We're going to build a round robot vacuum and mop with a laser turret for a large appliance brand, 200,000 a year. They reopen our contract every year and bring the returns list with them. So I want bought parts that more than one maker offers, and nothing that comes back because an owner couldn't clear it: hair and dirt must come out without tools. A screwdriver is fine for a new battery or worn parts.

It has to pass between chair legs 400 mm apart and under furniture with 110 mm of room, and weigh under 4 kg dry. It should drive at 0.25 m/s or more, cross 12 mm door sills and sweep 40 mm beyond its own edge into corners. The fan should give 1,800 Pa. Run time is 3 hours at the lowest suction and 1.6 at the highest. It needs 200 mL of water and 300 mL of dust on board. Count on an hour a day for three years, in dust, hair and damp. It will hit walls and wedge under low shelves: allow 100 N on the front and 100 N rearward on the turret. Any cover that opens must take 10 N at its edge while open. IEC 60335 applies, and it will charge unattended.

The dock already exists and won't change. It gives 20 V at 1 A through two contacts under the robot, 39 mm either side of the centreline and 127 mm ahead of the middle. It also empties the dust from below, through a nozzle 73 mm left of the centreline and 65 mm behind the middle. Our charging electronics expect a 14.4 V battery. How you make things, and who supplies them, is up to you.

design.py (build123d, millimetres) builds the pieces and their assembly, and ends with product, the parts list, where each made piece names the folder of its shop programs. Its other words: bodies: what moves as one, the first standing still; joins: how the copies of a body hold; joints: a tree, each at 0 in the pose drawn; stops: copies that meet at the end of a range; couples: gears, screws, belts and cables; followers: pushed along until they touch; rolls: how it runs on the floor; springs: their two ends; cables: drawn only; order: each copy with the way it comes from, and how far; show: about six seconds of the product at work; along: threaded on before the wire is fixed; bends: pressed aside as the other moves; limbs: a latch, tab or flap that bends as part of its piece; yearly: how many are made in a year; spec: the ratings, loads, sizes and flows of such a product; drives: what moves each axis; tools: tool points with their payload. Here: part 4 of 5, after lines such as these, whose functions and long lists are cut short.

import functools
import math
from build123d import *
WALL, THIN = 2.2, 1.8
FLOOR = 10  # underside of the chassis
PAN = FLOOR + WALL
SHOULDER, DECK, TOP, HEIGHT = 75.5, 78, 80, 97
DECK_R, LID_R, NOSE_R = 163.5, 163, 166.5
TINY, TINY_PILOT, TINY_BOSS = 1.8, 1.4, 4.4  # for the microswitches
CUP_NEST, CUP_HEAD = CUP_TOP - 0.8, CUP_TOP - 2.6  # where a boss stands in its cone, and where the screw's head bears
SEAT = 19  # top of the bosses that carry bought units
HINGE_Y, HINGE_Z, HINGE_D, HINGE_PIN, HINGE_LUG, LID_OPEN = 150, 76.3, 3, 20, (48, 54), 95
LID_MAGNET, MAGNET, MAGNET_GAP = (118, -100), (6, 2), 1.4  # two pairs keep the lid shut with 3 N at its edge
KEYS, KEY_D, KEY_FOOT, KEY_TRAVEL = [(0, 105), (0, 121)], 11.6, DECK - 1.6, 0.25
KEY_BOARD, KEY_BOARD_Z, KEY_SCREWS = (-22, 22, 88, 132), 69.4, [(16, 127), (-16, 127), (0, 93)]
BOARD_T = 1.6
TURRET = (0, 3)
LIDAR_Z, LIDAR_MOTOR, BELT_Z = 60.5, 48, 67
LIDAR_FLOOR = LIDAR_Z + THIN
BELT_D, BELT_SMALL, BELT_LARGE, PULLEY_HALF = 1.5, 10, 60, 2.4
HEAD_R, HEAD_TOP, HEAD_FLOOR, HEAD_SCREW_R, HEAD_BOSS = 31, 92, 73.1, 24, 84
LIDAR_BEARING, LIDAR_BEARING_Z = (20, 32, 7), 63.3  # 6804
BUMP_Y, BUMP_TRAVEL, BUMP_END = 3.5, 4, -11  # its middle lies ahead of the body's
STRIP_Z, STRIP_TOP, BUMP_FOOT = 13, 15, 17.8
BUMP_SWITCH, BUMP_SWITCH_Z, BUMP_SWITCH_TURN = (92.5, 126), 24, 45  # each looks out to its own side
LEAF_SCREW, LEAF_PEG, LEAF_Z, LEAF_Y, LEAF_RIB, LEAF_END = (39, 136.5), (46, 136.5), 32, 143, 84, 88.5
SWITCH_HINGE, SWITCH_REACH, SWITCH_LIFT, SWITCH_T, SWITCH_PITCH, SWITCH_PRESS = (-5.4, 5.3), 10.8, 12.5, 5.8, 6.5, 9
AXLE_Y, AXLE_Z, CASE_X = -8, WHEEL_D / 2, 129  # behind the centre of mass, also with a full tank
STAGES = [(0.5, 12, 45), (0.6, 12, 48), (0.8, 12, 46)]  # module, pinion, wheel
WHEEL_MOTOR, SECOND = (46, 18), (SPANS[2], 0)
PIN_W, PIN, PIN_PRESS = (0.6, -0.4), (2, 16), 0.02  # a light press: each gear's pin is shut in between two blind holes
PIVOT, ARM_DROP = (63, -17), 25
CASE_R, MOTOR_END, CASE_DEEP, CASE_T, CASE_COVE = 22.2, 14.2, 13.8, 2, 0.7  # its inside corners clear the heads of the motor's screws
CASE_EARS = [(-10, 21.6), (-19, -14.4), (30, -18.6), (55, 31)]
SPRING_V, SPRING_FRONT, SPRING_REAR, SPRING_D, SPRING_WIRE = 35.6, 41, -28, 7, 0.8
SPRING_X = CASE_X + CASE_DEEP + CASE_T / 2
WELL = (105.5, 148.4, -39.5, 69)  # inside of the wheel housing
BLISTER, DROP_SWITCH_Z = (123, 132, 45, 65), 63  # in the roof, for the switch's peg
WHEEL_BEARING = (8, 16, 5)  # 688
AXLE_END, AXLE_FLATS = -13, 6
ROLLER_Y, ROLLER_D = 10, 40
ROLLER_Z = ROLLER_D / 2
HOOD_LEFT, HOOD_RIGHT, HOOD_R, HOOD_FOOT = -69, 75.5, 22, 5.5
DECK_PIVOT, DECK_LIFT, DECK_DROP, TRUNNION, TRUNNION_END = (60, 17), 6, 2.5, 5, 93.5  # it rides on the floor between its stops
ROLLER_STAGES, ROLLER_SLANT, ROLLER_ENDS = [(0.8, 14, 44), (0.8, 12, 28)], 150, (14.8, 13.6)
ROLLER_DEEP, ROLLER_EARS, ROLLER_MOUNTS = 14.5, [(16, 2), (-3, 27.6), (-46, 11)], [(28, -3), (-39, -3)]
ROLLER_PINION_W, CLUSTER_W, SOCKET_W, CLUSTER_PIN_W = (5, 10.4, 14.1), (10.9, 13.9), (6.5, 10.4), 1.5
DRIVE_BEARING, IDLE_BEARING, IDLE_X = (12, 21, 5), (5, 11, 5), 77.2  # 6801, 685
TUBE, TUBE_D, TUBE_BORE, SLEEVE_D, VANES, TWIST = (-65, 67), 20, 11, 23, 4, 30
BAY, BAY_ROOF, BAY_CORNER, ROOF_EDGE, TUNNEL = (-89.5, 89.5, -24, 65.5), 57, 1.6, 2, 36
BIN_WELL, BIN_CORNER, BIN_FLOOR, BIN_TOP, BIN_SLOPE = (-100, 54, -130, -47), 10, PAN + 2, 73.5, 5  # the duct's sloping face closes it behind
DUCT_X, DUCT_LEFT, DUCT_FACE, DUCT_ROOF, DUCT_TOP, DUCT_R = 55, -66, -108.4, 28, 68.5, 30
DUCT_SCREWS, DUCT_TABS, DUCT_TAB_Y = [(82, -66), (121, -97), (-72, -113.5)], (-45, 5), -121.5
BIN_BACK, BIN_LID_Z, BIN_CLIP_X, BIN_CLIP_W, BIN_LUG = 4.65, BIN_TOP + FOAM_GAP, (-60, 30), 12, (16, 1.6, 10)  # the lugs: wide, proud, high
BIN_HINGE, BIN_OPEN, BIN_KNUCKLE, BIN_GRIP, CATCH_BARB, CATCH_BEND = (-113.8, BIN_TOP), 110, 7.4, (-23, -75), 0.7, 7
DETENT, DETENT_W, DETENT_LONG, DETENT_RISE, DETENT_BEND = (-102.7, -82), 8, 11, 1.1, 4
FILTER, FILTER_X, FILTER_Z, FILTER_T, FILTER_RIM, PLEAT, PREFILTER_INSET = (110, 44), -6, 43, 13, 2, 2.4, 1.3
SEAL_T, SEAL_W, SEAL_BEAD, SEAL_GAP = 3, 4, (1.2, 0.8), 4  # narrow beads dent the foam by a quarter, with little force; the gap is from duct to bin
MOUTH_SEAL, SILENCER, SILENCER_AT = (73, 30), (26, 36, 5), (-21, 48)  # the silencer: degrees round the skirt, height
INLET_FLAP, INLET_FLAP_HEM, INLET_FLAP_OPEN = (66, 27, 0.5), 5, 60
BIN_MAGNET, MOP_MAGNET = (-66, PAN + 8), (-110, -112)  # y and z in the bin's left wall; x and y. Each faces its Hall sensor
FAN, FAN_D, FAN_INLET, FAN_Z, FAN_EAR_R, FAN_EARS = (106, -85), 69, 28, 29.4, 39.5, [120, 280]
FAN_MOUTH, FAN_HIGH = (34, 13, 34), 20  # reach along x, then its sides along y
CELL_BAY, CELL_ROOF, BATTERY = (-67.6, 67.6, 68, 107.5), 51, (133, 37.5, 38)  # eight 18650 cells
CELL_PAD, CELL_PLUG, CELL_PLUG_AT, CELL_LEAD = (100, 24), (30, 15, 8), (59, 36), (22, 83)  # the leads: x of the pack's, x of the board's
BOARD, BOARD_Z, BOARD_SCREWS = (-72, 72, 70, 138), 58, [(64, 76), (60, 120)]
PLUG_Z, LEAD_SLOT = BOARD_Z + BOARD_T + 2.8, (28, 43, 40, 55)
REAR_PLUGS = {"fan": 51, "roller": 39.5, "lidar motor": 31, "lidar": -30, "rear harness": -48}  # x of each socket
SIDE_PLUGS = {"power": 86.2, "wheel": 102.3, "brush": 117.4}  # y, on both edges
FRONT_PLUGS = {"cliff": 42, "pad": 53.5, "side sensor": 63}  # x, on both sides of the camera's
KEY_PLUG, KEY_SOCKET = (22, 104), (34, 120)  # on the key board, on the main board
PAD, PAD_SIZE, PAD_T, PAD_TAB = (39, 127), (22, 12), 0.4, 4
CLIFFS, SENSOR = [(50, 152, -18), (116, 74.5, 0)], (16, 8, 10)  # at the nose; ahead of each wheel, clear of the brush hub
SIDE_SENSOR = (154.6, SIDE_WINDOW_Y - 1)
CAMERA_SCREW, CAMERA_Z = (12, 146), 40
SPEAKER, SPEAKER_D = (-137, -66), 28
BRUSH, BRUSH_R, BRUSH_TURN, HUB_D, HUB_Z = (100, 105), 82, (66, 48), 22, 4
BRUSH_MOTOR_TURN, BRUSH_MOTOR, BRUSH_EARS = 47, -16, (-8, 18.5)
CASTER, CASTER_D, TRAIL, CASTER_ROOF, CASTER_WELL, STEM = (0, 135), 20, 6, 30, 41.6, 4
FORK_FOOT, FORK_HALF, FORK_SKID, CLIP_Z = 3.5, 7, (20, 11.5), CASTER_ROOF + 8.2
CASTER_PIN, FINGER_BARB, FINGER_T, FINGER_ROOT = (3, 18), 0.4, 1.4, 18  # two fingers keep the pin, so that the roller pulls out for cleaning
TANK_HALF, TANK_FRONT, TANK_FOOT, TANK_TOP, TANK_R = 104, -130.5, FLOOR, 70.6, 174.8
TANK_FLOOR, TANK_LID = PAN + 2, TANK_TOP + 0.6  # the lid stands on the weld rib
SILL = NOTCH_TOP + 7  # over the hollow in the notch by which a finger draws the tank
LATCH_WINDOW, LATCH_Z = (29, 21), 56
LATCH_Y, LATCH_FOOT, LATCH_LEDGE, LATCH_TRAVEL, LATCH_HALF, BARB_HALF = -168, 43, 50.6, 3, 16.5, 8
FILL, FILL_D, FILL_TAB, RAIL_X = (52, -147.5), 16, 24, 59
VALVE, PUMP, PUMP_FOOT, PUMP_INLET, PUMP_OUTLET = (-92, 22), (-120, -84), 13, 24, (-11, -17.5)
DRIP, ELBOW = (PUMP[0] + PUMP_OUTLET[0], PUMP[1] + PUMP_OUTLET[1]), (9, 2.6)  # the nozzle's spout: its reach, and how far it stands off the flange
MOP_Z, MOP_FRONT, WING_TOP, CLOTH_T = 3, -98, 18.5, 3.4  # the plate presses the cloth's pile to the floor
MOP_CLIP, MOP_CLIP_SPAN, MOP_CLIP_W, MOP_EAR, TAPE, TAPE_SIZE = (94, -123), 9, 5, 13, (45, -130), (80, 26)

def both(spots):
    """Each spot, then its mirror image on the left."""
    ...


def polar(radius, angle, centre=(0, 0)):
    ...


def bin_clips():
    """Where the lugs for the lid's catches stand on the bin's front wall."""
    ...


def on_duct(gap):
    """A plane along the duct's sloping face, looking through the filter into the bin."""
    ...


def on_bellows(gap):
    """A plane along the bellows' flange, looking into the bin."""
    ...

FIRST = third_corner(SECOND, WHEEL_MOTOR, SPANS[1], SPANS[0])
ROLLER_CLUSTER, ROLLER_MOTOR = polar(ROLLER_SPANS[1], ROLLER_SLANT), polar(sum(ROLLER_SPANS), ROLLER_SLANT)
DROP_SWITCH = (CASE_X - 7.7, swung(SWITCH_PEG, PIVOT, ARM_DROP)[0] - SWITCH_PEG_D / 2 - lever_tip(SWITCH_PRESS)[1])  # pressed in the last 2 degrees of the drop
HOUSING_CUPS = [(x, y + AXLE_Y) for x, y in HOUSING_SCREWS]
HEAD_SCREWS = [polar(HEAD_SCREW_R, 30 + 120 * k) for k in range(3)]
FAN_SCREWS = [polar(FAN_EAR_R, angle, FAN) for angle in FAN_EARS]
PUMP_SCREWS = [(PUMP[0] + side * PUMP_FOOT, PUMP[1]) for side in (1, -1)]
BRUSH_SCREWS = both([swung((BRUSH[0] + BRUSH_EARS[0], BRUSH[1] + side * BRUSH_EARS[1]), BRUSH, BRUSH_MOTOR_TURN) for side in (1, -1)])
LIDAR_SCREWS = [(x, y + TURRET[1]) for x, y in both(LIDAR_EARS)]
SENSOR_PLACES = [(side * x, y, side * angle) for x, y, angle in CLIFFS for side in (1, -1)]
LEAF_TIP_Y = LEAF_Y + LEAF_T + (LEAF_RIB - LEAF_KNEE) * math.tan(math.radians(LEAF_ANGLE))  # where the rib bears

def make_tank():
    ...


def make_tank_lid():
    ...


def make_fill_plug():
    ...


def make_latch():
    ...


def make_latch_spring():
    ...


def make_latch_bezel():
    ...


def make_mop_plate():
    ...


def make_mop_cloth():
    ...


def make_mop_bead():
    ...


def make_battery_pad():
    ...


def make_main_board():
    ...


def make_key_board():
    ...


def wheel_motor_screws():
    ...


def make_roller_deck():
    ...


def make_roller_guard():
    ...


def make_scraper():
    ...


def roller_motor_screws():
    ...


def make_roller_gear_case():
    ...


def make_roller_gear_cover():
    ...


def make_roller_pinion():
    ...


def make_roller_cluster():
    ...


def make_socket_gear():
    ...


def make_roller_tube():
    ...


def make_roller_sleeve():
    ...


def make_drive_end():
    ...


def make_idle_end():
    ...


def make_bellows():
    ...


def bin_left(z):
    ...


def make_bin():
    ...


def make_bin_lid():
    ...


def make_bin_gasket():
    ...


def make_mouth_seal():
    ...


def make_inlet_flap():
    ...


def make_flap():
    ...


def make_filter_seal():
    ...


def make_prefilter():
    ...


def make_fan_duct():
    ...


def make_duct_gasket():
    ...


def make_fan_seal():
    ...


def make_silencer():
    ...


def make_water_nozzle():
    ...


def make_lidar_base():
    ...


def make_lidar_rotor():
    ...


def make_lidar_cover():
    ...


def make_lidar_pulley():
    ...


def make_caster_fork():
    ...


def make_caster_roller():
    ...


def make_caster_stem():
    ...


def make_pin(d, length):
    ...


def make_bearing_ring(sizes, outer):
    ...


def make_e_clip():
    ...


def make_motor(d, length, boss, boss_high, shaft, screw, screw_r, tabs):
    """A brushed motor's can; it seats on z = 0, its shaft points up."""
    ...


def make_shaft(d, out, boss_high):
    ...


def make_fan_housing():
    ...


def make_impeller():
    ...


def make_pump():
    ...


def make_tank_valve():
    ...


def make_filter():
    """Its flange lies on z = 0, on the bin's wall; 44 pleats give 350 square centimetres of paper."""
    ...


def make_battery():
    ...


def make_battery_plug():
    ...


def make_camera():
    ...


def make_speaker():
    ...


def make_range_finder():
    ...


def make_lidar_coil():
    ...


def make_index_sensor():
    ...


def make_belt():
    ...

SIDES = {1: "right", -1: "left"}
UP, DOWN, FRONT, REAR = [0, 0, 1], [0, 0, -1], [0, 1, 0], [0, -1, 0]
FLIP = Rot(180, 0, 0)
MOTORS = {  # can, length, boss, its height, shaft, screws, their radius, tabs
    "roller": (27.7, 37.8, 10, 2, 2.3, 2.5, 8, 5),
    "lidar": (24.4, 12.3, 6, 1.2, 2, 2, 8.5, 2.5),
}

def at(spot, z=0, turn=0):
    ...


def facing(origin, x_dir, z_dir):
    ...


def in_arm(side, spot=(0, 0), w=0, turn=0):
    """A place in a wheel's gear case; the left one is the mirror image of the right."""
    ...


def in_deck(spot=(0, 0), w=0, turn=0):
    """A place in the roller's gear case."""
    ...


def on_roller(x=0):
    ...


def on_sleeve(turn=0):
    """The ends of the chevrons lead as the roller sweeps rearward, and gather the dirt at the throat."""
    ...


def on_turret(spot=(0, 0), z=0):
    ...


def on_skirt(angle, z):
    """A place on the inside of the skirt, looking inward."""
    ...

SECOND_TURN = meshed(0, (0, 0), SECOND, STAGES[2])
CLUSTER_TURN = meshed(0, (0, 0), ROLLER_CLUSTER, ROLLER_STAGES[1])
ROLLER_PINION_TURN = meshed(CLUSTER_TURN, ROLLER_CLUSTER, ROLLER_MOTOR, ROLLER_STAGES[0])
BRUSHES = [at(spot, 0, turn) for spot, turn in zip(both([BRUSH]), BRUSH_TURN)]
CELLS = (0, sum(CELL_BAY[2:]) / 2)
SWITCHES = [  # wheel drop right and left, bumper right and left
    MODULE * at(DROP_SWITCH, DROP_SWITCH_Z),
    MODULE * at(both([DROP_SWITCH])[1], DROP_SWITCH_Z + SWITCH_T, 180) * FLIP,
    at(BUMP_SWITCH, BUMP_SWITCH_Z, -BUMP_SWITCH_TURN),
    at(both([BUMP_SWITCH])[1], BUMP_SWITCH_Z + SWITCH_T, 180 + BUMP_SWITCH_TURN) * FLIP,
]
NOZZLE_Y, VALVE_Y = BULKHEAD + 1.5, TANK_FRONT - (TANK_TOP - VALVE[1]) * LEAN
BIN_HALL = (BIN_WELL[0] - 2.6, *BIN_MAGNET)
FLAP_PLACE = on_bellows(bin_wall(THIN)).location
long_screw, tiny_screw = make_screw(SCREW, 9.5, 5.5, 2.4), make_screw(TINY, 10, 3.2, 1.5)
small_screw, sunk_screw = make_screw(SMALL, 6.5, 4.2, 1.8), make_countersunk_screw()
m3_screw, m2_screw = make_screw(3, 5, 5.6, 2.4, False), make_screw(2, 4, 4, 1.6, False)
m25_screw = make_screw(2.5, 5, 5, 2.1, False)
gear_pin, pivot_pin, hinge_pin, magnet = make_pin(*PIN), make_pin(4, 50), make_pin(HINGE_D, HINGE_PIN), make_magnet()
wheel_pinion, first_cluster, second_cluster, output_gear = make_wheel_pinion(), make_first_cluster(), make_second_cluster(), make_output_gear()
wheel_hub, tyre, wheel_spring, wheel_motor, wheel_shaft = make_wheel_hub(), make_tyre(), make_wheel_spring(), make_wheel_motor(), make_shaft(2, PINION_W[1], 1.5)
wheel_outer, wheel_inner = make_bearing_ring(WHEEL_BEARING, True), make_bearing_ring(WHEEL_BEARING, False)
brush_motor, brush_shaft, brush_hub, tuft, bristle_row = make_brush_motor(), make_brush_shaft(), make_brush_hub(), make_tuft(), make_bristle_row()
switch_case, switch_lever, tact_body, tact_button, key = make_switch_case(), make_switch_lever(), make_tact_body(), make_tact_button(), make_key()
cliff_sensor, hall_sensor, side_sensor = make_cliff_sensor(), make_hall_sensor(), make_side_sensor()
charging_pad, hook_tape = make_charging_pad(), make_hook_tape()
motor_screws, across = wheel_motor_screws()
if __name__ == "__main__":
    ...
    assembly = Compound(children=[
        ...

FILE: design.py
        *[in_arm(side, SECOND, 0, SECOND_TURN) * second_cluster for side in SIDES],  # Second cluster gear
        *[in_arm(side) * output_gear for side in SIDES],  # Output gear
        *[in_arm(side, spot, w) * gear_pin for side in SIDES for spot, w in zip((FIRST, SECOND), PIN_W)],  # Gear pin
        *[in_arm(side, w=CASE_T - WHEEL_BEARING[2]) * wheel_outer for side in SIDES],  # Wheel bearing outer
        *[in_arm(side, w=CASE_T - WHEEL_BEARING[2]) * wheel_inner for side in SIDES],  # Wheel bearing inner
        *[in_arm(side) * wheel_hub for side in SIDES],  # Wheel hub
        *[in_arm(side) * tyre for side in SIDES],  # Tyre
        *[in_arm(side, PIVOT, sum(WELL[:2]) / 2 - CASE_X - 25) * pivot_pin for side in SIDES],  # Pivot pin
        *[facing((side * SPRING_X, AXLE_Y + SPRING_REAR, AXLE_Z + SPRING_V), (1, 0, 0), FRONT) * wheel_spring for side in SIDES],  # Wheel spring
        *[in_arm(side, spot, CASE_T) * m3_screw for side in SIDES for spot in motor_screws],  # Wheel motor screw
        *[in_arm(side, spot, CASE_DEEP + CASE_T) * small_screw for side in SIDES for spot in CASE_EARS],  # Gear cover screw
        *[in_arm(side, w=AXLE_END - 2) * FLIP * long_screw for side in SIDES],  # Axle screw
        *[at((side * x, y), CUP_HEAD) * FLIP * long_screw for side in SIDES for x, y in HOUSING_CUPS],  # Housing screw
        at(CASTER) * make_caster_fork(),  # Caster fork-1
        at(CASTER) * make_caster_stem(),  # Caster stem-1
        at(CASTER, CLIP_Z) * make_e_clip(),  # Caster clip-1
        facing((0, CASTER[1] - TRAIL, CASTER_D / 2), FRONT, (1, 0, 0)) * make_caster_roller(),  # Caster roller-1
        facing((-CASTER_PIN[1] / 2, CASTER[1] - TRAIL, CASTER_D / 2), FRONT, (1, 0, 0)) * make_pin(*CASTER_PIN),  # Caster pin-1
        Location() * make_roller_deck(),  # Roller deck-1
        Location() * make_roller_guard(),  # Roller guard-1
        Location() * make_scraper(),  # Scraper-1
        Location() * make_bellows(),  # Bellows-1
        in_deck() * make_roller_gear_case(),  # Roller gear case-1
        in_deck() * make_roller_gear_cover(),  # Roller gear cover-1
        in_deck(ROLLER_MOTOR, 0, ROLLER_SLANT + 90) * make_motor(*MOTORS["roller"]),  # Roller motor-1
        in_deck(ROLLER_MOTOR) * make_shaft(2.3, ROLLER_PINION_W[2], 2),  # Roller motor shaft-1
        in_deck(ROLLER_MOTOR, 0, ROLLER_PINION_TURN) * make_roller_pinion(),  # Roller pinion-1
        in_deck(ROLLER_CLUSTER, 0, CLUSTER_TURN) * make_roller_cluster(),  # Roller cluster gear-1
        in_deck() * make_socket_gear(),  # Socket gear-1
        in_deck(ROLLER_CLUSTER, CLUSTER_PIN_W) * gear_pin,  # Cluster pin-1
        in_deck(w=1) * make_bearing_ring(DRIVE_BEARING, True),  # Drive bearing outer-1
        in_deck(w=1) * make_bearing_ring(DRIVE_BEARING, False),  # Drive bearing inner-1
        *[in_deck(spot, CASE_T) * m25_screw for spot in roller_motor_screws()],  # Roller motor screw
        *[in_deck(spot, CASE_T) * long_screw for spot in ROLLER_MOUNTS],  # Roller case screw
        *[in_deck(spot, ROLLER_DEEP + THIN) * small_screw for spot in ROLLER_EARS],  # Roller cover screw
        on_sleeve() * make_roller_tube(),  # Roller tube-1
        on_sleeve() * make_roller_sleeve(),  # Roller sleeve-1
        *[on_sleeve(k * 360 / VANES) * bristle_row for k in range(VANES)],  # Bristle row
        in_deck(w=HOOD_LEFT - TUBE[0]) * make_drive_end(),  # Drive end-1
        on_roller(TUBE[1]) * make_idle_end(),  # Idle end-1
        on_roller(IDLE_X) * make_bearing_ring(IDLE_BEARING, True),  # Idle bearing outer-1
        on_roller(IDLE_X) * make_bearing_ring(IDLE_BEARING, False),  # Idle bearing inner-1
        *[at((side * BRUSH[0], BRUSH[1]), 0, 90 - side * (90 - BRUSH_MOTOR_TURN)) * brush_motor for side in SIDES],  # Brush gearmotor
        *[place * brush_shaft for place in BRUSHES],  # Brush shaft
        *[place * brush_hub for place in BRUSHES],  # Brush hub
        *[place * Rot(0, 0, 120 * k) * tuft for place in BRUSHES for k in range(3)],  # Tuft
        *[at(spot, SEAT + 2) * long_screw for spot in BRUSH_SCREWS],  # Gearmotor screw
        on_turret() * make_lidar_base(),  # Lidar base-1
        on_turret() * make_lidar_rotor(),  # Lidar rotor-1
        on_turret() * make_lidar_cover(),  # Lidar cover-1
        on_turret() * make_range_finder(),  # Range finder-1
        on_turret() * make_lidar_coil(),  # Lidar coil-1
        on_turret() * make_index_sensor(),  # Index sensor-1
        on_turret(z=LIDAR_BEARING_Z) * make_bearing_ring(LIDAR_BEARING, True),  # Lidar bearing outer-1
        on_turret(z=LIDAR_BEARING_Z) * make_bearing_ring(LIDAR_BEARING, False),  # Lidar bearing inner-1
        on_turret((0, LIDAR_MOTOR), LIDAR_Z) * make_motor(*MOTORS["lidar"]),  # Lidar motor-1
        on_turret((0, LIDAR_MOTOR), LIDAR_Z) * make_shaft(2, BELT_Z + PULLEY_HALF - LIDAR_Z, 1.2),  # Lidar motor shaft-1
        on_turret((0, LIDAR_MOTOR), BELT_Z) * make_lidar_pulley(),  # Lidar pulley-1
        on_turret(z=BELT_Z) * make_belt(),  # Lidar belt-1
        *[on_turret(spot, LIDAR_FLOOR) * m2_screw for spot in both([(8.5, LIDAR_MOTOR)])],  # Lidar motor screw
        *[on_turret(spot, HEAD_BOSS + 1.6) * small_screw for spot in HEAD_SCREWS],  # Head screw
        *[at(spot, LIDAR_FLOOR) * long_screw for spot in LIDAR_SCREWS],  # Lidar screw
        Location() * make_bin(),  # Bin-1
        Location() * make_bin_lid(),  # Bin lid-1
        Location() * make_bin_gasket(),  # Bin gasket-1
        *[facing((x - PIN[1] / 2, *BIN_HINGE), FRONT, (1, 0, 0)) * gear_pin for x in BIN_CLIP_X],  # Bin hinge pin
        on_bellows(0).location * make_mouth_seal(),  # Mouth seal-1
        FLAP_PLACE * make_inlet_flap(),  # Inlet flap-1
        at((0, 0), BIN_FLOOR) * make_flap(),  # Emptying flap-1
        on_duct(SEAL_GAP).location * make_filter(),  # Filter-1
        on_duct(SEAL_GAP + FILTER_T - 3).location * make_prefilter(),  # Prefilter-1
        on_duct(0).location * make_filter_seal(),  # Filter seal-1
        facing((bin_left(BIN_MAGNET[1]) + 0.1, *BIN_MAGNET), FRONT, (1, 0, 0)) * magnet,  # Magnet-1
        at(MOP_MAGNET, MOP_Z + 2) * magnet,  # Magnet-2
        *[at(spot, DECK - MAGNET[1]) * magnet for spot in both([LID_MAGNET])],  # Lid magnet
        *[at(spot, DECK - 2 * MAGNET[1] - MAGNET_GAP) * magnet for spot in both([LID_MAGNET])],  # Deck magnet
        Location() * make_fan_duct(),  # Fan duct-1
        Location() * make_duct_gasket(),  # Duct gasket-1
        at(FAN, DUCT_ROOF) * make_fan_seal(),  # Fan seal-1
        at(FAN, FAN_Z) * make_fan_housing(),  # Blower-1
        at(FAN, FAN_Z) * make_impeller(),  # Impeller-1
        on_skirt(*SILENCER_AT) * make_silencer(),  # Silencer-1
        *[at(spot, CUP_HEAD) * FLIP * long_screw for spot in DUCT_SCREWS],  # Duct screw
        *[at(spot, FAN_Z + 2) * long_screw for spot in FAN_SCREWS],  # Blower screw
        Location() * make_tank(),  # Tank-1
        Location() * make_tank_lid(),  # Tank lid-1
        at(FILL, TANK_LID) * make_fill_plug(),  # Fill plug-1
        Location() * make_latch(),  # Latch-1
        at((0, LATCH_Y), SILL) * make_latch_spring(),  # Latch spring-1
        Location() * make_latch_bezel(),  # Latch bezel-1
        facing((VALVE[0], VALVE_Y, VALVE[1]), (1, 0, 0), REAR) * make_tank_valve(),  # Tank valve-1
        facing((VALVE[0], NOZZLE_Y, VALVE[1]), (1, 0, 0), REAR) * make_water_nozzle(),  # Water nozzle-1
        at(PUMP) * make_pump(),  # Pump-1
        *[at(spot, SEAT + 2) * long_screw for spot in PUMP_SCREWS],  # Pump screw
        Location() * make_mop_plate(),  # Mop plate-1
        Location() * make_mop_cloth(),  # Mop cloth-1
        Location() * make_mop_bead(),  # Mop bead-1
        *[at(spot) * hook_tape for spot in both([TAPE])],  # Hook tape
        at(CELLS, FLOOR) * make_battery(),  # Battery-1
        at(CELLS, CELL_ROOF - 4) * make_battery_pad(),  # Battery pad-1
        at(CELL_PLUG_AT, BAY_ROOF) * make_battery_plug(),  # Battery plug-1
        *[at(spot, FLOOR) * charging_pad for spot in both([PAD])],  # Charging contact
        at((0, 0), BOARD_Z) * make_main_board(),  # Main board-1
        *[at(spot, BOARD_Z + BOARD_T) * small_screw for spot in both(BOARD_SCREWS)],  # Board screw
        at((0, 0), KEY_BOARD_Z) * make_key_board(),  # Key board-1
        *[at(spot, KEY_BOARD_Z) * FLIP * small_screw for spot in KEY_SCREWS],  # Key board screw
        *[at(spot, KEY_BOARD_Z + BOARD_T) * tact_body for spot in KEYS],  # Key switch
        *[at(spot, KEY_BOARD_Z + BOARD_T) * tact_button for spot in KEYS],  # Key switch button
        Location() * make_camera(),  # Camera-1
        *[at(spot, CAMERA_Z + 2) * long_screw for spot in both([CAMERA_SCREW])],  # Camera screw
        *[at(place, PAN, place[2]) * cliff_sensor for place in SENSOR_PLACES],  # Cliff sensor
        facing(BIN_HALL, UP, (-1, 0, 0)) * hall_sensor,  # Hall sensor-1
        at(MOP_MAGNET, PAN, 90) * hall_sensor,  # Hall sensor-2
        *[at((side * SIDE_SENSOR[0], SIDE_SENSOR[1]), PAN, 90 - 90 * side) * side_sensor for side in SIDES],  # Side sensor
        at(SPEAKER, PAN + 1) * make_speaker(),  # Loudspeaker-1
    ])


# ---- Product
def copies(name, last, first=1):
    return [f"{name}-{k}" for k in range(first, last + 1)]


def made(name, material, finish, folder=None, **more):
    return {name: {"folder": folder or name.lower().replace(" ", "_"), "material": material, "finish": finish, **more}}


def bought(names, what, finish=None, **more):
    return {name: {"bought": what, **({"finish": finish} if finish else {}), **more} for name in names.split(", ")}


def tapped(d, pitch, radius):
    return [{"male": False, "d": d, "pitch": pitch, "from": [x, 0, 0], "to": [x, 0, -3.8]} for x in (radius, -radius)]


def put(names, way=None, travel=100, **more):
    return {"put": names.split(", ") if isinstance(names, str) else names, **({"from": way, "travel": travel} if way else {}), **more}


def hinge(name, on, place, axis, **more):
    return {"name": name, "type": "hinge", "on": on, "moves": name, "at": list(place), "axis": list(axis), **more}


def slide(name, on, place, axis, span, **more):
    return {"name": name, "type": "slide", "on": on, "moves": name, "at": list(place), "axis": list(axis), "range": span, **more}


def limb(name, copy, root, wide, across, long, axis, bend):
    """An arm that hangs from its root and bends about x."""
    x, y, z = root
    return {"name": name, "of": copy, "box": [[x - wide / 2, y + across[0], z - long], [x + wide / 2, y + across[1], z]], "at": list(root), "axis": axis, "range": [0, bend]}


def geared(follows, drive, stage, pinion_copy, wheel_copy):
    return {"follows": follows, "drive": drive, "ratio": -stage[2] / stage[1], "between": [pinion_copy, wheel_copy]}


def cable(d, corners, finish, ends_on="frame", aside=0):
    """A cable along straight runs with round corners, or beside them."""
    points = [Vector(corner) for corner in corners]
    ways = [(b - a).normalized() for a, b in zip(points, points[1:])]
    shift = ways[0].cross(Vector(UP)) * aside
    through = [(points[0] + shift, ways[0])]
    for point, a, b in zip(points[1:], ways, ways[1:]):
        reach = (3.4 * d + abs(aside)) * math.tan(math.radians(a.get_angle(b)) / 2)
        through.append((point - a * reach + shift, a))
        shift = shift.rotate(Axis((0, 0, 0), a.cross(b)), a.get_angle(b))
        through.append((point + b * reach + shift, b))
    through.append((points[-1] + shift, ways[-1]))
    bodies = ["frame"] * (len(through) - 1) + [ends_on]
    return {"d": d, "finish": finish, "through": [[body, list(point), list(way)] for body, (point, way) in zip(bodies, through)]}


def lead(d, *corners, ends_on="frame"):
    """The red and the black core of a lead; signal cores lie with them."""
    return [cable(d, corners, finish, ends_on, side * 0.55 * d) for side, finish in ((1, "red rubber"), (-1, "black rubber"))]


SHELL, GLOSS, ROSE, NAVY, INNER, GEAR = "#20222c plastic", "black plastic", "#cfa995 paint", "#1a2238 plastic", "#2b2b2e plastic", "white plastic"
PIECES = [
    made("Chassis", "ABS V0", INNER),
    made("Top shell", "ABS", SHELL),
    made("Bottom cover", "ABS V0", INNER),
    made("Lid", "ABS", GLOSS),
    made("Front panel", "ABS", GLOSS),
    made("Rear rim", "ABS", ROSE),
    made("Front rim", "ABS", ROSE),
    made("Turret guard", "PC", ROSE),
    made("Turret cap", "aluminium 1050-H14", ROSE),
    made("Power key", "PC", "#2a4fd8 plastic", "key"),
    made("Home key", "PC", GLOSS, "key"),
    made("Bumper", "ABS", SHELL),
    made("Bumper strip", "ABS", SHELL),
    made("Front pane", "PC", GLOSS),
    made("Right pane", "PC", GLOSS),
    made("Left pane", "PC", GLOSS),
    made("Right leaf spring", "stainless spring steel 301", "stainless steel", flexible=True),
    made("Left leaf spring", "stainless spring steel 301", "stainless steel", flexible=True),
    made("Right wheel housing", "ABS", INNER),
    made("Left wheel housing", "ABS", INNER),
    made("Right gear case", "PA6-GF30", INNER),
    made("Left gear case", "PA6-GF30", INNER),
    made("Right gear cover", "PA6-GF30", INNER),
    made("Left gear cover", "PA6-GF30", INNER),
    made("Wheel pinion", "acetal (POM)", GEAR),
    made("First cluster gear", "PA6", GEAR),
    made("Second cluster gear", "acetal (POM)", GEAR),
    made("Output gear", "PA6", GEAR),
    made("Wheel hub", "PA6-GF30", "grey plastic"),
    made("Tyre", "TPU", "black rubber"),
    made("Wheel spring", "spring steel", "steel"),
    made("Caster fork", "PA6-GF30", INNER),
    made("Caster stem", "cold-heading steel C10C", "zinc steel"),
    made("Caster roller", "acetal (POM)", GEAR),
    made("Roller deck", "ABS", "grey plastic"),
    made("Roller guard", "ABS", "grey plastic"),
    made("Scraper", "rubber EPDM", "black rubber"),
    made("Bellows", "rubber EPDM", "black rubber"),
    made("Roller gear case", "PA6-GF30", INNER),
    made("Roller gear cover", "PA6-GF30", INNER),
    made("Roller pinion", "acetal (POM)", GEAR),
    made("Roller cluster gear", "PA6", GEAR),
    made("Socket gear", "acetal (POM)", GEAR),
    made("Roller tube", "ABS", "grey plastic"),
    made("Roller sleeve", "TPU", "#d8601c plastic"),
    made("Drive end", "ABS", "grey plastic"),
    made("Idle end", "ABS", "grey plastic"),
    made("Brush hub", "PA6", GLOSS),
    made("Lidar base", "PC", GLOSS),
    made("Lidar rotor", "PC", GLOSS),
    made("Lidar cover", "ABS", GLOSS),
    made("Lidar pulley", "acetal (POM)", GEAR),
    made("Bin", "ABS", "clear"),
    made("Bin lid", "ABS", "clear"),
    made("Emptying flap", "rubber EPDM", "black rubber"),  # 80 Shore A, stiff enough to hold the dust
    made("Inlet flap", "rubber EPDM", "black rubber"),  # 40 Shore A
    made("Mouth seal", "foam", "black foam"),
    made("Prefilter", "foam", "grey foam"),
    made("Filter seal", "foam", "black foam"),
    made("Fan duct", "ABS", INNER),
    made("Fan seal", "foam", "black foam"),
    made("Silencer", "foam", "grey foam"),
    made("Battery pad", "foam", "black foam"),
    made("Tank", "ABS", NAVY),
    made("Tank lid", "ABS", NAVY),
    made("Fill plug", "silicone", "grey rubber"),
    made("Latch", "acetal (POM)", GLOSS),
    made("Latch spring", "stainless steel 304", "stainless steel"),
    made("Latch bezel", "ABS", "grey plastic"),
    made("Water nozzle", "ABS", GEAR),
    made("Mop plate", "ABS", SHELL),
    made("Mop cloth", "fabric", "white fabric"),
    made("Charging contact", "brass C260", "nickel", set=True),
    made("Main board", "FR4", "green"),
    made("Key board", "FR4", "green"),
    bought("Shell screw, Leaf screw, Axle screw, Housing screw, Roller case screw, Gearmotor screw, Lidar screw, Duct screw, Blower screw, Pump screw, Camera screw", "TAPPING 2.9x9.5"),
    bought("Guard screw, Strip screw, Gear cover screw, Roller cover screw, Head screw, Board screw, Key board screw", "TAPPING 2.2x6.5"),
    bought("Drop switch screw, Bump switch screw", "pan head thread-forming screw for plastics 1.8 x 10", "zinc steel", material="steel", grams=0.2,
           threads=[{"male": True, "d": TINY, "pitch": -0.8, "from": [0, 0, 0], "to": [0, 0, -10]}]),
    bought("Cover screw", "countersunk thread-forming screw for plastics 3 x 10", "zinc steel", material="steel", grams=0.45, threads=[{"male": True, "d": 3, "pitch": -1.34, "from": [0, 0, -1.5], "to": [0, 0, -10]}]),
    # The three kinds of machine screw come with a thread-locking patch.
    bought("Wheel motor screw", "ISO7045 M3x5"),
    bought("Roller motor screw", "ISO7045 M2.5x5"),
    bought("Lidar motor screw", "ISO7045 M2x4"),
    bought("Gear pin, Cluster pin", "ISO2338 2x16"),
    bought("Bin hinge pin", "grooved pin ISO 8745, 2 x 16", "steel", material="steel", grams=0.4),
    bought("Pivot pin", "grooved pin ISO 8745, 4 x 50", "steel", material="steel", grams=4.9),
    bought("Hinge pin", "grooved pin ISO 8745, 3 x 20", "steel", material="steel", grams=1.1),
    bought("Caster pin", "ISO2338 3x18"),
    bought("Caster clip", "DIN6799 3.2"),
    bought("Wheel bearing outer, Wheel bearing inner", "BEARING 688"),
    bought("Drive bearing outer, Drive bearing inner", "BEARING 6801"),
    bought("Idle bearing outer, Idle bearing inner", "BEARING 685"),
    bought("Lidar bearing outer, Lidar bearing inner", "BEARING 6804"),
    bought("Wheel motor", WHEEL_UNIT := "brushed DC motor 370 with knurled shaft and Hall encoder, 12 V, 6000 rpm, 0.35 A, stall 1.6 A", "steel", grams=52, threads=tapped(3, 0.5, 8.5)),
    bought("Wheel motor shaft", WHEEL_UNIT, "steel", grams=0.3),
    bought("Roller motor", ROLLER_UNIT := "small brushed DC motor 385 with knurled shaft, 12 V, 9500 rpm", "steel", grams=74, threads=tapped(2.5, 0.45, 8)),
    bought("Roller motor shaft", ROLLER_UNIT, "steel", grams=0.5),
    bought("Lidar motor", LIDAR_UNIT := "small brushed DC motor 300 with knurled shaft, 6 V, 5000 rpm", "steel", grams=21, threads=tapped(2, 0.4, 8.5)),
    bought("Lidar motor shaft", LIDAR_UNIT, "steel", grams=0.25),
    bought("Brush gearmotor", BRUSH_UNIT := "DC gear motor 45:1 for side brushes, 12 V, 150 rpm, 0.15 A, square shaft with ring groove", GLOSS, grams=42),
    bought("Brush shaft", BRUSH_UNIT, "brass", grams=4.5),
    bought("Blower", FAN_UNIT := "brushless suction motor with fan and driver, 14.4 V 25 W, 1800 Pa", GLOSS, grams=105),
    bought("Impeller", FAN_UNIT, "grey plastic", grams=15),
    bought("Microswitch", SWITCH_UNIT := "lever microswitch 12.8 x 5.8, 30 V 0.1 A, 0.3 N", GLOSS, grams=0.6),
    bought("Switch lever", SWITCH_UNIT, "steel", grams=0.1),
    bought("Key switch, Key switch button", "tactile switch 6 x 6 x 5, surface mount, 1.6 N", GLOSS, grams=0.15),
    bought("Pump", "micro diaphragm water pump 5 V 0.2 A, 30 mL/min", GEAR, grams=18),
    bought("Tank valve", "silicone slit valve 8 mm", "grey rubber", material="silicone", grams=0.4),
    bought("Battery", "Li-ion pack 4S2P 18650, 14.4 V 5.2 Ah, with protection board, fuse and thermistor", "blue plastic", grams=400),
    bought("Battery plug", "wire-to-wire connector JST YL, 3 poles, 7 A, with latch", GEAR, grams=3),
    bought("Range finder", FINDER_UNIT := "laser range finder set 5 V 0.3 A, 8 m, with inductive power and optical data link", GLOSS, grams=22),
    bought("Lidar coil", FINDER_UNIT, "copper", grams=5),
    bought("Index sensor", "slotted photo interrupter 3.3 V", GLOSS, grams=0.3),
    bought("Lidar belt", "round belt 1.5 x 208", "black rubber", material="rubber", grams=0.5, flexible=True),
    bought("Camera", "structured-light obstacle sensor module with dock receiver, 5 V 0.2 A", GLOSS, grams=12),
    bought("Cliff sensor", "infrared reflective cliff sensor 3.3 V 20 mA", GLOSS, grams=2),
    bought("Hall sensor", "Hall sensor module 3.3 V 5 mA", GLOSS, grams=1),
    bought("Side sensor", "line laser wall sensor module 3.3 V 40 mA", GLOSS, grams=5),
    bought("Loudspeaker", "mylar loudspeaker 28 mm, 8 ohm 1 W", "steel", grams=6),
    bought("Magnet, Lid magnet, Deck magnet", "neodymium magnet 6 x 2", "nickel", grams=0.4),
    bought("Filter", "pleated HEPA filter cartridge 110 x 44 x 14, with flange", "white", material="paper", grams=16),
    bought("Bin gasket", "self-adhesive foam cord 2 x 2", "black foam", material="foam", grams=0.2),
    bought("Duct gasket", "self-adhesive foam strip 4 x 2", "black foam", material="foam", grams=0.4),
    bought("Bristle row", "nylon bristles 0.2, 22 tufts with wire anchors", "black", material="nylon bristles", grams=2),
    bought("Tuft", "nylon bristle tuft 70 mm with wire anchor", "black", material="nylon bristles", grams=0.6),
    bought("Mop bead", "keder tape with a 3 mm cord", "white fabric", material="fabric", grams=2),
    bought("Hook tape", "self-adhesive hook tape 80 x 26", "black", material="fabric", grams=1),
]


def wheel_module(side):
    """The bodies, joins, joints, stops, couples and steps of one wheel module."""
    name, n, out, inward = SIDES[side], (3 - side) // 2, [side, 0, 0], [-side, 0, 0]
    case, cover, housing = [f"{name.title()} {piece}-1" for piece in ("gear case", "gear cover", "wheel housing")]
    pins, motor_screws, cover_screws = copies("Gear pin", 2 * n, 2 * n - 1), copies("Wheel motor screw", 2 * n, 2 * n - 1), copies("Gear cover screw", 4 * n, 4 * n - 3)
    motor, shaft, pinion_copy, first, second, output, outer, inner, hub, tyre_copy, screw, pivot, spring, switch, lever, switch_screw = [f"{piece}-{n}" for piece in (
        "Wheel motor", "Wheel motor shaft", "Wheel pinion", "First cluster gear", "Second cluster gear", "Output gear", "Wheel bearing outer", "Wheel bearing inner",
        "Wheel hub", "Tyre", "Axle screw", "Pivot pin", "Wheel spring", "Microswitch", "Switch lever", "Drop switch screw")]
    arm, axis, z = f"{name} arm", (1, 0, 0), AXLE_Z + SPRING_V
    return {
        "bodies": {arm: [case, cover, motor, outer, *pins, *motor_screws, *cover_screws], f"{name} wheel": [output, inner, hub, tyre_copy, screw],
                   f"{name} second gear": [second], f"{name} first gear": [first], f"{name} rotor": [shaft, pinion_copy]},
        "joins": [[pin, case, "press"] for pin in pins] + [[outer, case, "press"], [inner, output, "press"], [pinion_copy, shaft, "press"], [tyre_copy, hub, "overmould"],
                                                            [pivot, housing, "press"]],
        "joints": [hinge(arm, "frame", in_arm(side, PIVOT).position, axis, range=[0, ARM_DROP], lifted=True)] + [
            hinge(f"{name} {part}", arm, in_arm(side, spot).position, axis) for part, spot in (("wheel", (0, 0)), ("second gear", SECOND), ("first gear", FIRST), ("rotor", WHEEL_MOTOR))],
        "stops": [{"joint": arm, "at": 0, "between": [case, housing]}, {"joint": arm, "at": ARM_DROP, "between": [case, "Chassis-1"]}],
        "couples": [geared(f"{name} second gear", f"{name} wheel", STAGES[2], second, output), geared(f"{name} first gear", f"{name} second gear", STAGES[1], first, second),
                    geared(f"{name} rotor", f"{name} first gear", STAGES[0], pinion_copy, first)],
        "springs": [{"copy": spring, "from": ["frame", [side * SPRING_X, AXLE_Y + SPRING_REAR, z]], "to": [arm, [side * SPRING_X, AXLE_Y + SPRING_FRONT, z]]}],
        "drives": [{"joint": f"{name} wheel", "by": [motor, shaft], "rated": 0.15, "peak": 0.6, "speed": 490}],
        "order": [
            {"group": f"{name} wheel", "steps": [put([hub]), put([tyre_copy], in_place="poured")]},  # injected over the hub
            {"group": arm, "steps": [
                put([case]), put([outer, inner], out, 25), put(pins, out, 25), put([motor, shaft], inward, 40), put(motor_screws, out, 25), put([pinion_copy], out, 25),
                put([first], out, 25), put([output], out, 40), put([second], out, 25), put([cover], out, 20), put(cover_screws, out, 20),
                put([f"@{name} wheel"], inward, 45), put([screw], inward, 30)]},
            {"group": f"{name} module", "steps": [put([housing]), put([switch, lever], DOWN, 70), put([switch_screw], DOWN, 70), put([f"@{arm}"], DOWN, 80), put([pivot], out, 60), put([spring], UP, 20)]},
        ],
    }


def of_wheels(part):
    return [item for side in SIDES for item in wheel_module(side)[part]]


def side_leads(side):
    """The leads that both sides have."""
    edge, front, z = BOARD[1], BOARD[3], PLUG_Z
    wheel, brush = SIDE_PLUGS["wheel"], SIDE_PLUGS["brush"]
    cliff, pad_x, wall = FRONT_PLUGS.values()
    socket = polar(11, wheel_motor_screws()[1] - 90, (AXLE_Y + WHEEL_MOTOR[0], AXLE_Z + WHEEL_MOTOR[1]))
    tab, bump = polar(8 + BRUSH_MOTOR, BRUSH_MOTOR_TURN, BRUSH), [polar(-reach, 90 - BUMP_SWITCH_TURN, BUMP_SWITCH) for reach in (16, 5)]
    (drop_x, drop_y), drop_z = (DROP_SWITCH[0] - 5, AXLE_Y + DROP_SWITCH[1] - 5), DROP_SWITCH_Z + SWITCH_T / 2
    bump_z, sensor_top = BUMP_SWITCH_Z + SWITCH_T / 2, PAN + SENSOR[2] + 3
    loop = [(83.5, 80, 69), (83.5, 10, 69), (95, 10, 69)]  # past the motor and back, so that the lead slackens as the wheel drops
    run = lambda d, *corners, **more: lead(d, *[(side * x, y, height) for x, y, height in corners], **more)
    return [
        *run(1.4, (edge, wheel - 3, z), (83.5, wheel - 3, z), *loop, (95, socket[0] + 3.3, 71), (95, *socket), ends_on=f"{SIDES[side]} arm"),
        *run(1.1, (edge, wheel + 6, z), (99.5, wheel + 6, z), (99.5, 75, 68.3), (99.5, drop_y - 5, 68.3), (drop_x, drop_y - 5, drop_z), (drop_x, drop_y, drop_z)),
        *run(1.1, (edge, brush - 3, z), (tab[0], brush - 5, z), (*tab, z - 4), (*tab, SEAT + 31.5)),
        *run(1.1, (edge, brush, z), (80, brush - 1, z), (*bump[0], bump_z), (*bump[1], bump_z)),
        *run(1.1, (cliff - 3, front, z), (cliff - 3, 152, z), (*CLIFFS[0][:2], 48), (*CLIFFS[0][:2], sensor_top)),
        *run(1.1, (cliff + 3, front, z), (cliff + 3, 152, z), (90, 140, 56), (*CLIFFS[1][:2], 56), (*CLIFFS[1][:2], sensor_top)),
        *run(1.1, (pad_x, front, z), (pad_x, 144, z), (pad_x, 144, 50), (PAD[0] + 9, PAD[1], 48), (PAD[0] + 9, PAD[1], PAN + PAD_T)),
        *run(1.2, (wall, front, z), (wall, 151, z), (112, 120, z), (144, 85, 58), (SIDE_SENSOR[0], 62, 54), (SIDE_SENSOR[0], SIDE_SENSOR[1] + 6, 54)),
    ]


def other_leads():
    rear, z, under = BOARD[2], PLUG_Z, (BAY_ROOF + 2 + LIDAR_Z) / 2
    fan, roller, spinner, lidar, harness = REAR_PLUGS.values()
    motor_y, motor_z, turret_y = ROLLER_Y - ROLLER_MOTOR[0], ROLLER_Z + ROLLER_MOTOR[1], TURRET[1]
    pump_z, key_z = VALVE[1] + 5, KEY_BOARD_Z - 2
    (pack_x, board_x), (plug_x, plug_y), plug_z = CELL_LEAD, CELL_PLUG_AT, BAY_ROOF - CELL_PLUG[2] / 2
    aft = lambda k: [(harness - 2 * k, rear, z), (harness - 2 * k, 56 + k, z), *[(x, y, over(k)) for x, y in ((-96, -8), (-96, -39.6), (-107.5, -57))]]
    over = lambda k: z + 0.8 * (k + 3)  # one above the other, between the wheel housing and the bin's well
    down = lambda k, x, y, end: lead(1.1, *aft(k), (x, y, over(k)), (x, y, end))
    spout = NOZZLE_Y + ELBOW[1]
    return [
        *lead(1.9, (BOARD[1] - 9, SIDE_PLUGS["power"], z), (board_x, SIDE_PLUGS["power"], z), (board_x, 64, z), (board_x, plug_y + 10, plug_z), (board_x, plug_y, plug_z), (plug_x + CELL_PLUG[0] / 2, plug_y, plug_z)),
        *lead(1.9, (plug_x - CELL_PLUG[0] / 2, plug_y, plug_z), (pack_x, plug_y, plug_z), (pack_x, 57, 31), (pack_x, CELLS[1] - BATTERY[1] / 2, 31)),
        *lead(1.5, (fan, rear, z), (fan, 56, z), (FAN[0] - 16, 0, z), (FAN[0] - 16, FAN[1] + 5.5, z)),
        *lead(1.7, (roller, rear + 3, z), (roller, motor_y, z), (roller - 2, motor_y, motor_z), (HOOD_LEFT + MOTORS["roller"][1] + 2.5, motor_y, motor_z), ends_on="deck"),
        *lead(1, (spinner, rear, z), (spinner, turret_y + LIDAR_MOTOR, z), (spinner, turret_y + LIDAR_MOTOR, 47), (8.4, turret_y + LIDAR_MOTOR, 47)),
        *lead(0.6, (lidar + 2, rear, z), (lidar + 2, 66, z), (lidar + 2, 60, under), (lidar + 2, 48, under), (*TURRET, under), (*TURRET, LIDAR_FLOOR)),
        *lead(0.6, (lidar - 4, rear, z), (lidar - 4, 66, z), (lidar - 4, 60, under), (-12, 12, under), (-12, turret_y, under), (-20.5, turret_y, under), (-23.6, turret_y, 62.8), (-24.9, turret_y, 62.8)),
        *down(-3, BIN_HALL[0] - 6, BIN_HALL[1], BIN_HALL[2] + 4),
        *down(-1, PUMP[0], PUMP[1] + 23, pump_z + 7.7),
        *down(1, *MOP_MAGNET, PAN + 8),
        *down(3, *SPEAKER, PAN + 6),
        *lead(1.1, (0, BOARD[3], z), (0, 142, z), (0, 151, 51), (0, NOSE_R - 11.5, 51)),
        *lead(1.1, (*KEY_SOCKET, z), *[(x, y, 70.5) for x, y in ((60, KEY_SOCKET[1]), (60, 56), (34, 56))], (34, KEY_PLUG[1], key_z), (*KEY_PLUG, key_z)),  # a loop, to plug it in beside the open shell
        cable(4, [(VALVE[0] - ELBOW[0], spout, VALVE[1]), (PUMP[0], spout, VALVE[1]), (PUMP[0], PUMP[1] - PUMP_INLET, VALVE[1])], "clear"),
        cable(4, [(*DRIP, pump_z - 1), (*DRIP, SEAT)], "clear"),
    ]


LEVER_NAMES = ["right drop lever", "left drop lever", "right bump lever", "left bump lever"]
ROLLER_COPIES = ["Roller tube-1", "Roller sleeve-1", *copies("Bristle row", VANES), "Drive end-1", "Idle end-1"]
CATCHES = ["left bin catch", "right bin catch"]
RIGHT, LEFT = [1, 0, 0], [-1, 0, 0]

product = {
    "name": "Robot vacuum and mop",
    "yearly": 200000,
    "pieces": {name: entry for piece in PIECES for name, entry in piece.items()},

    "bodies": {
        "frame": ["Chassis-1"],
        **wheel_module(1)["bodies"],
        **wheel_module(-1)["bodies"],
        "caster": ["Caster fork-1", "Caster stem-1", "Caster clip-1", "Caster pin-1"],
        "caster roller": ["Caster roller-1"],
        "deck": ["Roller deck-1", "Roller guard-1", "Scraper-1", "Roller gear case-1", "Roller gear cover-1", "Roller motor-1", "Cluster pin-1", "Drive bearing outer-1",
                 "Idle bearing outer-1", *copies("Roller motor screw", 2), *copies("Roller case screw", 2), *copies("Roller cover screw", 3)],
        "roller": [*ROLLER_COPIES, "Socket gear-1", "Drive bearing inner-1", "Idle bearing inner-1"],
        "roller cluster": ["Roller cluster gear-1"],
        "roller rotor": ["Roller motor shaft-1", "Roller pinion-1"],
        **{f"{name} brush": [f"Brush shaft-{n}", f"Brush hub-{n}", *copies("Tuft", 3 * n, 3 * n - 2)] for n, name in enumerate(SIDES.values(), 1)},
        "lidar": ["Lidar rotor-1", "Lidar cover-1", "Range finder-1", "Lidar bearing inner-1", *copies("Head screw", 3)],
        "lidar rotor": ["Lidar motor shaft-1", "Lidar pulley-1"],
        "fan": ["Impeller-1"],
        "bumper": ["Bumper-1", "Bumper strip-1", "Front rim-1", "Front pane-1", "Right pane-1", "Left pane-1", *copies("Strip screw", 6)],
        **{name: [f"Switch lever-{n}"] for n, name in enumerate(LEVER_NAMES, 1)},
        "lid": ["Lid-1", *copies("Hinge pin", 2), *copies("Lid magnet", 2)],
        "bin": ["Bin-1", *copies("Bin hinge pin", 2), "Inlet flap-1", "Emptying flap-1", "Filter-1", "Prefilter-1", "Magnet-1"],
        "bin lid": ["Bin lid-1", "Bin gasket-1"],
        "tank": ["Tank-1", "Tank lid-1", "Fill plug-1", "Latch bezel-1", "Tank valve-1", "Latch spring-1", "Mop plate-1", "Mop cloth-1", "Mop bead-1", *copies("Hook tape", 2), "Magnet-2"],
        "latch": ["Latch-1"],
        "power key": ["Power key-1", "Key switch button-1"],
        "home key": ["Home key-1", "Key switch button-2"],
    },
    "joins": of_wheels("joins") + [
        *[[copy, "Top shell-1", "glue"] for copy in ("Front panel-1", "Rear rim-1", "Silencer-1", *copies("Deck magnet", 2))],  # tape; the panel keeps the hinge pins in their channels
        *[[copy, "Bumper-1", "glue"] for copy in ("Front rim-1", "Front pane-1", "Right pane-1", "Left pane-1")],
        *[[copy, "Chassis-1", "glue"] for copy in (*copies("Cliff sensor", 4), *copies("Hall sensor", 2), *copies("Side sensor", 2), "Loudspeaker-1")],  # hot melt, which peels off
        *[[copy, "Chassis-1", "glue"] for copy in ("Battery pad-1", "Battery plug-1", "Duct gasket-1", "Water nozzle-1")],
        *[[copy, "Chassis-1", "stake"] for copy in copies("Charging contact", 2)],  # two tabs are folded over
        ["Bellows-1", "Chassis-1", "press"], ["Mouth seal-1", "Bellows-1", "glue"],
        *[[copy, "Key board-1", "solder"] for copy in copies("Key switch", 2)],
        *[[copy, "Roller tube-1", "press"] for copy in copies("Bristle row", VANES)],
        *[[f"Tuft-{k + 1}", f"Brush hub-{k // 3 + 1}", "press"] for k in range(6)],
        *[[f"Brush hub-{n}", f"Brush shaft-{n}", "snap"] for n in (1, 2)],
        *[[copy, "Mop plate-1", "glue"] for copy in copies("Hook tape", 2)], ["Mop bead-1", "Mop cloth-1", "sew"],  # the bead lies in its groove, and the loops cling to the hooks
        *[[copy, "Lid-1", "glue"] for copy in copies("Lid magnet", 2)],
        ["Turret cap-1", "Turret guard-1", "glue"], ["Hinge pin-1", "Lid-1", "press"], ["Hinge pin-2", "Lid-1", "press"],
        ["Power key-1", "Key switch button-1", "rests"], ["Home key-1", "Key switch button-2", "rests"],
        ["Caster stem-1", "Caster fork-1", "press"], ["Caster pin-1", "Caster fork-1", "snap"], ["Caster clip-1", "Caster stem-1", "snap"],
        ["Roller guard-1", "Roller deck-1", "snap"], ["Scraper-1", "Roller guard-1", "glue"],
        ["Cluster pin-1", "Roller gear case-1", "press"], ["Drive bearing outer-1", "Roller gear case-1", "press"], ["Drive bearing inner-1", "Socket gear-1", "press"],
        ["Roller pinion-1", "Roller motor shaft-1", "press"], ["Roller sleeve-1", "Roller tube-1", "overmould"], ["Drive end-1", "Roller tube-1", "glue"],
        ["Idle end-1", "Roller tube-1", "glue"], ["Idle bearing inner-1", "Idle end-1", "glue"],
        ["Lidar bearing outer-1", "Lidar base-1", "glue"], ["Lidar bearing inner-1", "Lidar rotor-1", "glue"], ["Lidar pulley-1", "Lidar motor shaft-1", "press"],
        ["Range finder-1", "Lidar rotor-1", "glue"], ["Lidar coil-1", "Lidar base-1", "glue"], ["Index sensor-1", "Lidar base-1", "glue"],
        ["Bin hinge pin-1", "Bin-1", "press"], ["Bin hinge pin-2", "Bin-1", "press"], ["Bin gasket-1", "Bin lid-1", "glue"],
        ["Emptying flap-1", "Bin-1", "glue"],  # along the edge with the pegs only
        ["Inlet flap-1", "Bin-1", "glue"],  # along its hem only
        ["Filter-1", "Bin-1", "press"], ["Prefilter-1", "Filter-1", "press"], ["Magnet-1", "Bin-1", "glue"],
        ["Filter seal-1", "Fan duct-1", "glue"], ["Fan seal-1", "Fan duct-1", "glue"],
        ["Tank lid-1", "Tank-1", "weld"],  # by hot plate
        ["Fill plug-1", "Tank lid-1", "press"], ["Latch bezel-1", "Tank-1", "glue"], ["Tank valve-1", "Tank-1", "press"],
        ["Mop plate-1", "Tank-1", "snap"], ["Magnet-2", "Mop plate-1", "glue"],
    ],
    "joints": of_wheels("joints") + [
        hinge("caster", "frame", (*CASTER, CASTER_ROOF), UP),
        hinge("caster roller", "caster", (0, CASTER[1] - TRAIL, CASTER_D / 2), RIGHT),
        hinge("deck", "frame", (0, *DECK_PIVOT), LEFT, range=[-DECK_DROP, DECK_LIFT], holds_by="load", lifted=True),
        *[hinge(name, "deck", in_deck(spot).position, LEFT) for name, spot in (("roller", (0, 0)), ("roller cluster", ROLLER_CLUSTER), ("roller rotor", ROLLER_MOTOR))],
        *[hinge(f"{name} brush", "frame", (side * BRUSH[0], BRUSH[1], SEAT), (0, 0, side)) for side, name in SIDES.items()],
        hinge("lidar", "frame", (*TURRET, BELT_Z), UP),
        hinge("lidar rotor", "frame", (0, TURRET[1] + LIDAR_MOTOR, BELT_Z), UP),
        hinge("fan", "frame", (*FAN, FAN_Z + FAN_HIGH), DOWN),
        slide("bumper", "frame", (0, NOSE_R, BUMP_FOOT), REAR, [0, BUMP_TRAVEL]),  # it also floats sideways and yaws; only its straight stroke is listed
        *[hinge(name, "frame", (place * at(SWITCH_HINGE, SWITCH_T / 2)).position, -Plane(place).z_dir, range=[0, 10.5]) for name, place in zip(LEVER_NAMES, SWITCHES)],
        hinge("lid", "frame", (0, HINGE_Y, HINGE_Z), LEFT, range=[0, LID_OPEN], holds_by="hand"),
        slide("bin", "frame", (*BIN_GRIP, BIN_TOP), UP, [0, 70], after={"lid": LID_OPEN}, comes_out=True, holds_by="hand"),
        hinge("bin lid", "bin", (BIN_GRIP[0], *BIN_HINGE), RIGHT, range=[0, BIN_OPEN], after={"lid": LID_OPEN, "bin": 70, **dict.fromkeys(CATCHES, CATCH_BEND)}, holds_by="hand"),
        slide("tank", "frame", (0, TANK_FRONT, TANK_FLOOR), REAR, [0, 55], after={"latch": LATCH_TRAVEL}, comes_out=True),
        slide("latch", "tank", (0, LATCH_Y, LATCH_Z), DOWN, [0, LATCH_TRAVEL]),
        *[slide(name, "frame", (*spot, TOP), DOWN, [0, KEY_TRAVEL]) for name, spot in zip(("power key", "home key"), KEYS)],
    ],
    "limbs": [
        *[limb(name, "Bin lid-1", (x, y + BIN_LUG[1] + 0.7, BIN_LID_Z - 0.1), BIN_CLIP_W + 1, (-1.6, 3), 15.5, RIGHT, CATCH_BEND) for name, (x, y) in zip(CATCHES, bin_clips())],
        {"name": "bin detent", "of": "Bin lid-1", "box": [[DETENT[0] - 1, DETENT[1] - DETENT_W, BIN_LID_Z - DETENT_LONG - 4], [DETENT[0] + 1.6, DETENT[1] + DETENT_W, BIN_LID_Z - 0.1]],
         "at": [DETENT[0] + 0.7, DETENT[1], BIN_LID_Z - 0.1], "axis": REAR, "range": [0, DETENT_BEND]},
        {"name": "inlet flap", "of": "Inlet flap-1", "box": [[-INLET_FLAP[0], -INLET_FLAP[1], -1], [INLET_FLAP[0], INLET_FLAP[1] / 2 - INLET_FLAP_HEM, 1]],
         "at": list((FLAP_PLACE * at((0, INLET_FLAP[1] / 2 - INLET_FLAP_HEM), INLET_FLAP[2] / 2)).position), "axis": LEFT, "range": [0, INLET_FLAP_OPEN]},
    ],
    "stops": of_wheels("stops") + [
        {"joint": "bin lid", "at": BIN_OPEN, "between": ["Bin lid-1", "Bin-1"]},
        {"joint": "deck", "at": -DECK_DROP, "between": ["Roller deck-1", "Bottom cover-1"]},
        {"joint": "deck", "at": DECK_LIFT, "between": ["Roller deck-1", "Chassis-1"]},
        {"joint": "bumper", "at": 0, "between": ["Bumper strip-1", "Chassis-1"]},
        {"joint": "bumper", "at": BUMP_TRAVEL, "between": ["Bumper-1", "Chassis-1"]},
        {"joint": "lid", "at": 0, "between": ["Lid-1", "Top shell-1"]},
        {"joint": "lid", "at": LID_OPEN, "between": ["Lid-1", "Top shell-1"]},
        {"joint": "latch", "at": 0, "between": ["Latch-1", "Latch bezel-1"]},
        {"joint": "latch", "at": LATCH_TRAVEL, "between": ["Latch-1", "Tank-1"]},
    ],
    "couples": of_wheels("couples") + [
        geared("roller cluster", "roller", ROLLER_STAGES[1], "Roller cluster gear-1", "Socket gear-1"),
        geared("roller rotor", "roller cluster", ROLLER_STAGES[0], "Roller pinion-1", "Roller cluster gear-1"),
        {"follows": "lidar rotor", "drive": "lidar", "between": ["Lidar pulley-1", "Lidar rotor-1"], "belt": "Lidar belt-1"},
    ],
    "followers": [{"joint": name, "between": [f"Switch lever-{n}", other], "toward": -1}
                  for n, (name, other) in enumerate(zip(LEVER_NAMES, ("Right gear case-1", "Left gear case-1", "Bumper-1", "Bumper-1")), 1)] + [
        {"joint": "bin detent", "between": ["bin detent", "Top shell-1"], "toward": -1}],
    "springs": of_wheels("springs") + [
        {"copy": "Latch spring-1", "from": ["tank", [0, LATCH_Y, SILL]], "to": ["latch", [0, LATCH_Y, LATCH_FOOT]]},
        *[{"copy": f"{name.title()} leaf spring-1", "from": ["frame", [side * LEAF_PEG[0], LEAF_Y, LEAF_Z + 7]], "to": ["bumper", [side * (LEAF_RIB - 1), LEAF_TIP_Y - 0.3, LEAF_Z + 7]]}
          for side, name in SIDES.items()],
    ],
    "bends": [["Bellows-1", "Roller deck-1"]],
    "rolls": {"along": FRONT, "wheels": [["right wheel", "Tyre-1"], ["left wheel", "Tyre-2"], ["caster roller", "Caster roller-1"]]},
    "drives": of_wheels("drives") + [
        {"joint": "roller", "by": ["Roller motor-1", "Roller motor shaft-1"], "rated": 0.05, "peak": 0.29, "speed": 6900},
        *[{"joint": f"{name} brush", "by": [f"Brush gearmotor-{n}", f"Brush shaft-{n}"], "rated": 0.03, "peak": 0.12, "speed": 900} for n, name in enumerate(SIDES.values(), 1)],
        {"joint": "lidar", "by": ["Lidar motor-1", "Lidar motor shaft-1"], "rated": 0.003, "peak": 0.01, "speed": 1800},
        {"joint": "fan", "by": ["Blower-1", "Impeller-1"], "rated": 0.012, "peak": 0.02, "speed": 96000},
    ],
    "tools": [{"on": "Tank-1", "at": [0, FILL[1], 44], "payload_kg": 0.3}, {"on": "Bin-1", "at": [*BIN_GRIP, 35], "payload_kg": 0.1}],  # water and dust
    # The pack (14.4 V, 12 to 16.8 V, 5 A fuse) feeds all rails through the main board's switch, which the power key closes and the controller holds; off, it gives 40 uA.
    # The dock gives 20 V, 1 A through the two contacts and a 2 A fuse: to the charger chip (0.8 A, 16.8 V, pack thermistor), and to the 5 V rail, so that a flat robot starts.
    #   Pack, 3.3 A at full suction: two wheel bridges (limited to 1 A each, which spares the gears), the roller's switch (stall 4.3 A: shunt with amplifier, 1.5 A resettable fuse, 10 A plug),
    #     the side brushes' switches (0.15 A, stall 0.6 A: each a shunt and a 0.25 A resettable fuse), and the blower (1.7 A, its own driver, PWM in and speed out).
    #   5 V, 2 A, step-down: navigation computer with Wi-Fi; switched off in standby: audio amplifier, lidar link and motor, pump, obstacle sensor.
    #   3.3 V, two linear regulators: motor controller and keys; switched off in standby: gyroscope, wheel encoders, cliff, side, Hall and index sensors.
    # Each kind of lead has a JST plug of its own series and pin count, so that none fits a socket where it does harm.
    # Each side: wheel motor with encoder, drop switch, brush motor, bumper switch, two cliff sensors, charging contact, side sensor.
    # Then: board to battery plug and plug to pack (it parts from below), blower, roller motor, lidar motor, lidar link, index sensor, bin sensor, pump, mop sensor, loudspeaker, obstacle sensor, keys, two water tubes.
    # There are no brakes and no stop button: the power key, a wheel near its full drop or a cliff makes the controller switch all drives off, and without the controller the main switch opens.
    "cables": side_leads(1) + side_leads(-1) + other_leads(),
    "order": of_wheels("order") + [
        {"group": "caster roller", "steps": [put("Caster roller-1"), put("Caster pin-1", RIGHT, 25)]},
        {"group": "caster", "steps": [put("Caster fork-1"), put("Caster stem-1", UP, 20), put("@caster roller", DOWN, 30)]},
        {"group": "roller", "steps": [
            put("Roller tube-1"), put("Roller sleeve-1", in_place="poured"),  # injected over the tube
            *[put([copy], [0, *polar(1, -k * 360 / VANES)], 20) for k, copy in enumerate(copies("Bristle row", VANES))],
            put("Drive end-1", LEFT, 20), put("Idle end-1", RIGHT, 20), put("Idle bearing outer-1, Idle bearing inner-1", RIGHT, 15)]},
        {"group": "deck", "steps": [
            put("Roller gear case-1"), put("Drive bearing outer-1, Drive bearing inner-1", LEFT, 25), put("Cluster pin-1", LEFT, 25),
            put("Roller motor-1, Roller motor shaft-1", RIGHT, 30), put(copies("Roller motor screw", 2), LEFT, 25), put("Roller deck-1", RIGHT, 60),
            put(copies("Roller case screw", 2), LEFT, 30), put("Roller pinion-1", LEFT, 25), put("Socket gear-1", LEFT, 25), put("Roller cluster gear-1", LEFT, 25),
            put("Roller gear cover-1", LEFT, 20), put(copies("Roller cover screw", 3), LEFT, 20)]},
        {"group": "guard", "steps": [put("Roller guard-1"), put("Scraper-1", DOWN, 10)]},
        {"group": "lidar", "steps": [
            put("Lidar base-1"), put("Lidar bearing outer-1, Lidar bearing inner-1", UP, 20), put("Index sensor-1", UP, 20),
            put("Lidar motor-1, Lidar motor shaft-1", DOWN, 20), put(copies("Lidar motor screw", 2), UP, 20), put("Lidar pulley-1", UP, 20), put("Lidar rotor-1", UP, 20),
            put("Lidar belt-1", in_place="wound"),  # an endless belt, stretched over the two pulleys
            put("Range finder-1, Lidar coil-1", UP, 30), put("Lidar cover-1", UP, 30), put(copies("Head screw", 3), UP, 20)]},
        {"group": "duct", "steps": [put("Fan duct-1"), put("Filter seal-1", FRONT, 15), put("Fan seal-1", UP, 50)]},
        {"group": "keys", "steps": [put("Key board-1"), put("Key switch-1, Key switch button-1", UP, 10), put("Key switch-2, Key switch button-2", UP, 10)]},
        {"group": "top", "steps": [put("Top shell-1"), put("@keys", DOWN, 80), put(copies("Key board screw", 3), DOWN, 20), put("Power key-1, Home key-1", UP, 15), put("Rear rim-1", UP, 15),
                                   put(copies("Deck magnet", 2), DOWN, 15), put("Silencer-1", [*polar(-1, SILENCER_AT[0]), 0], 10)]},
        {"group": "turret", "steps": [put("Turret guard-1"), put("Turret cap-1", UP, 15)]},
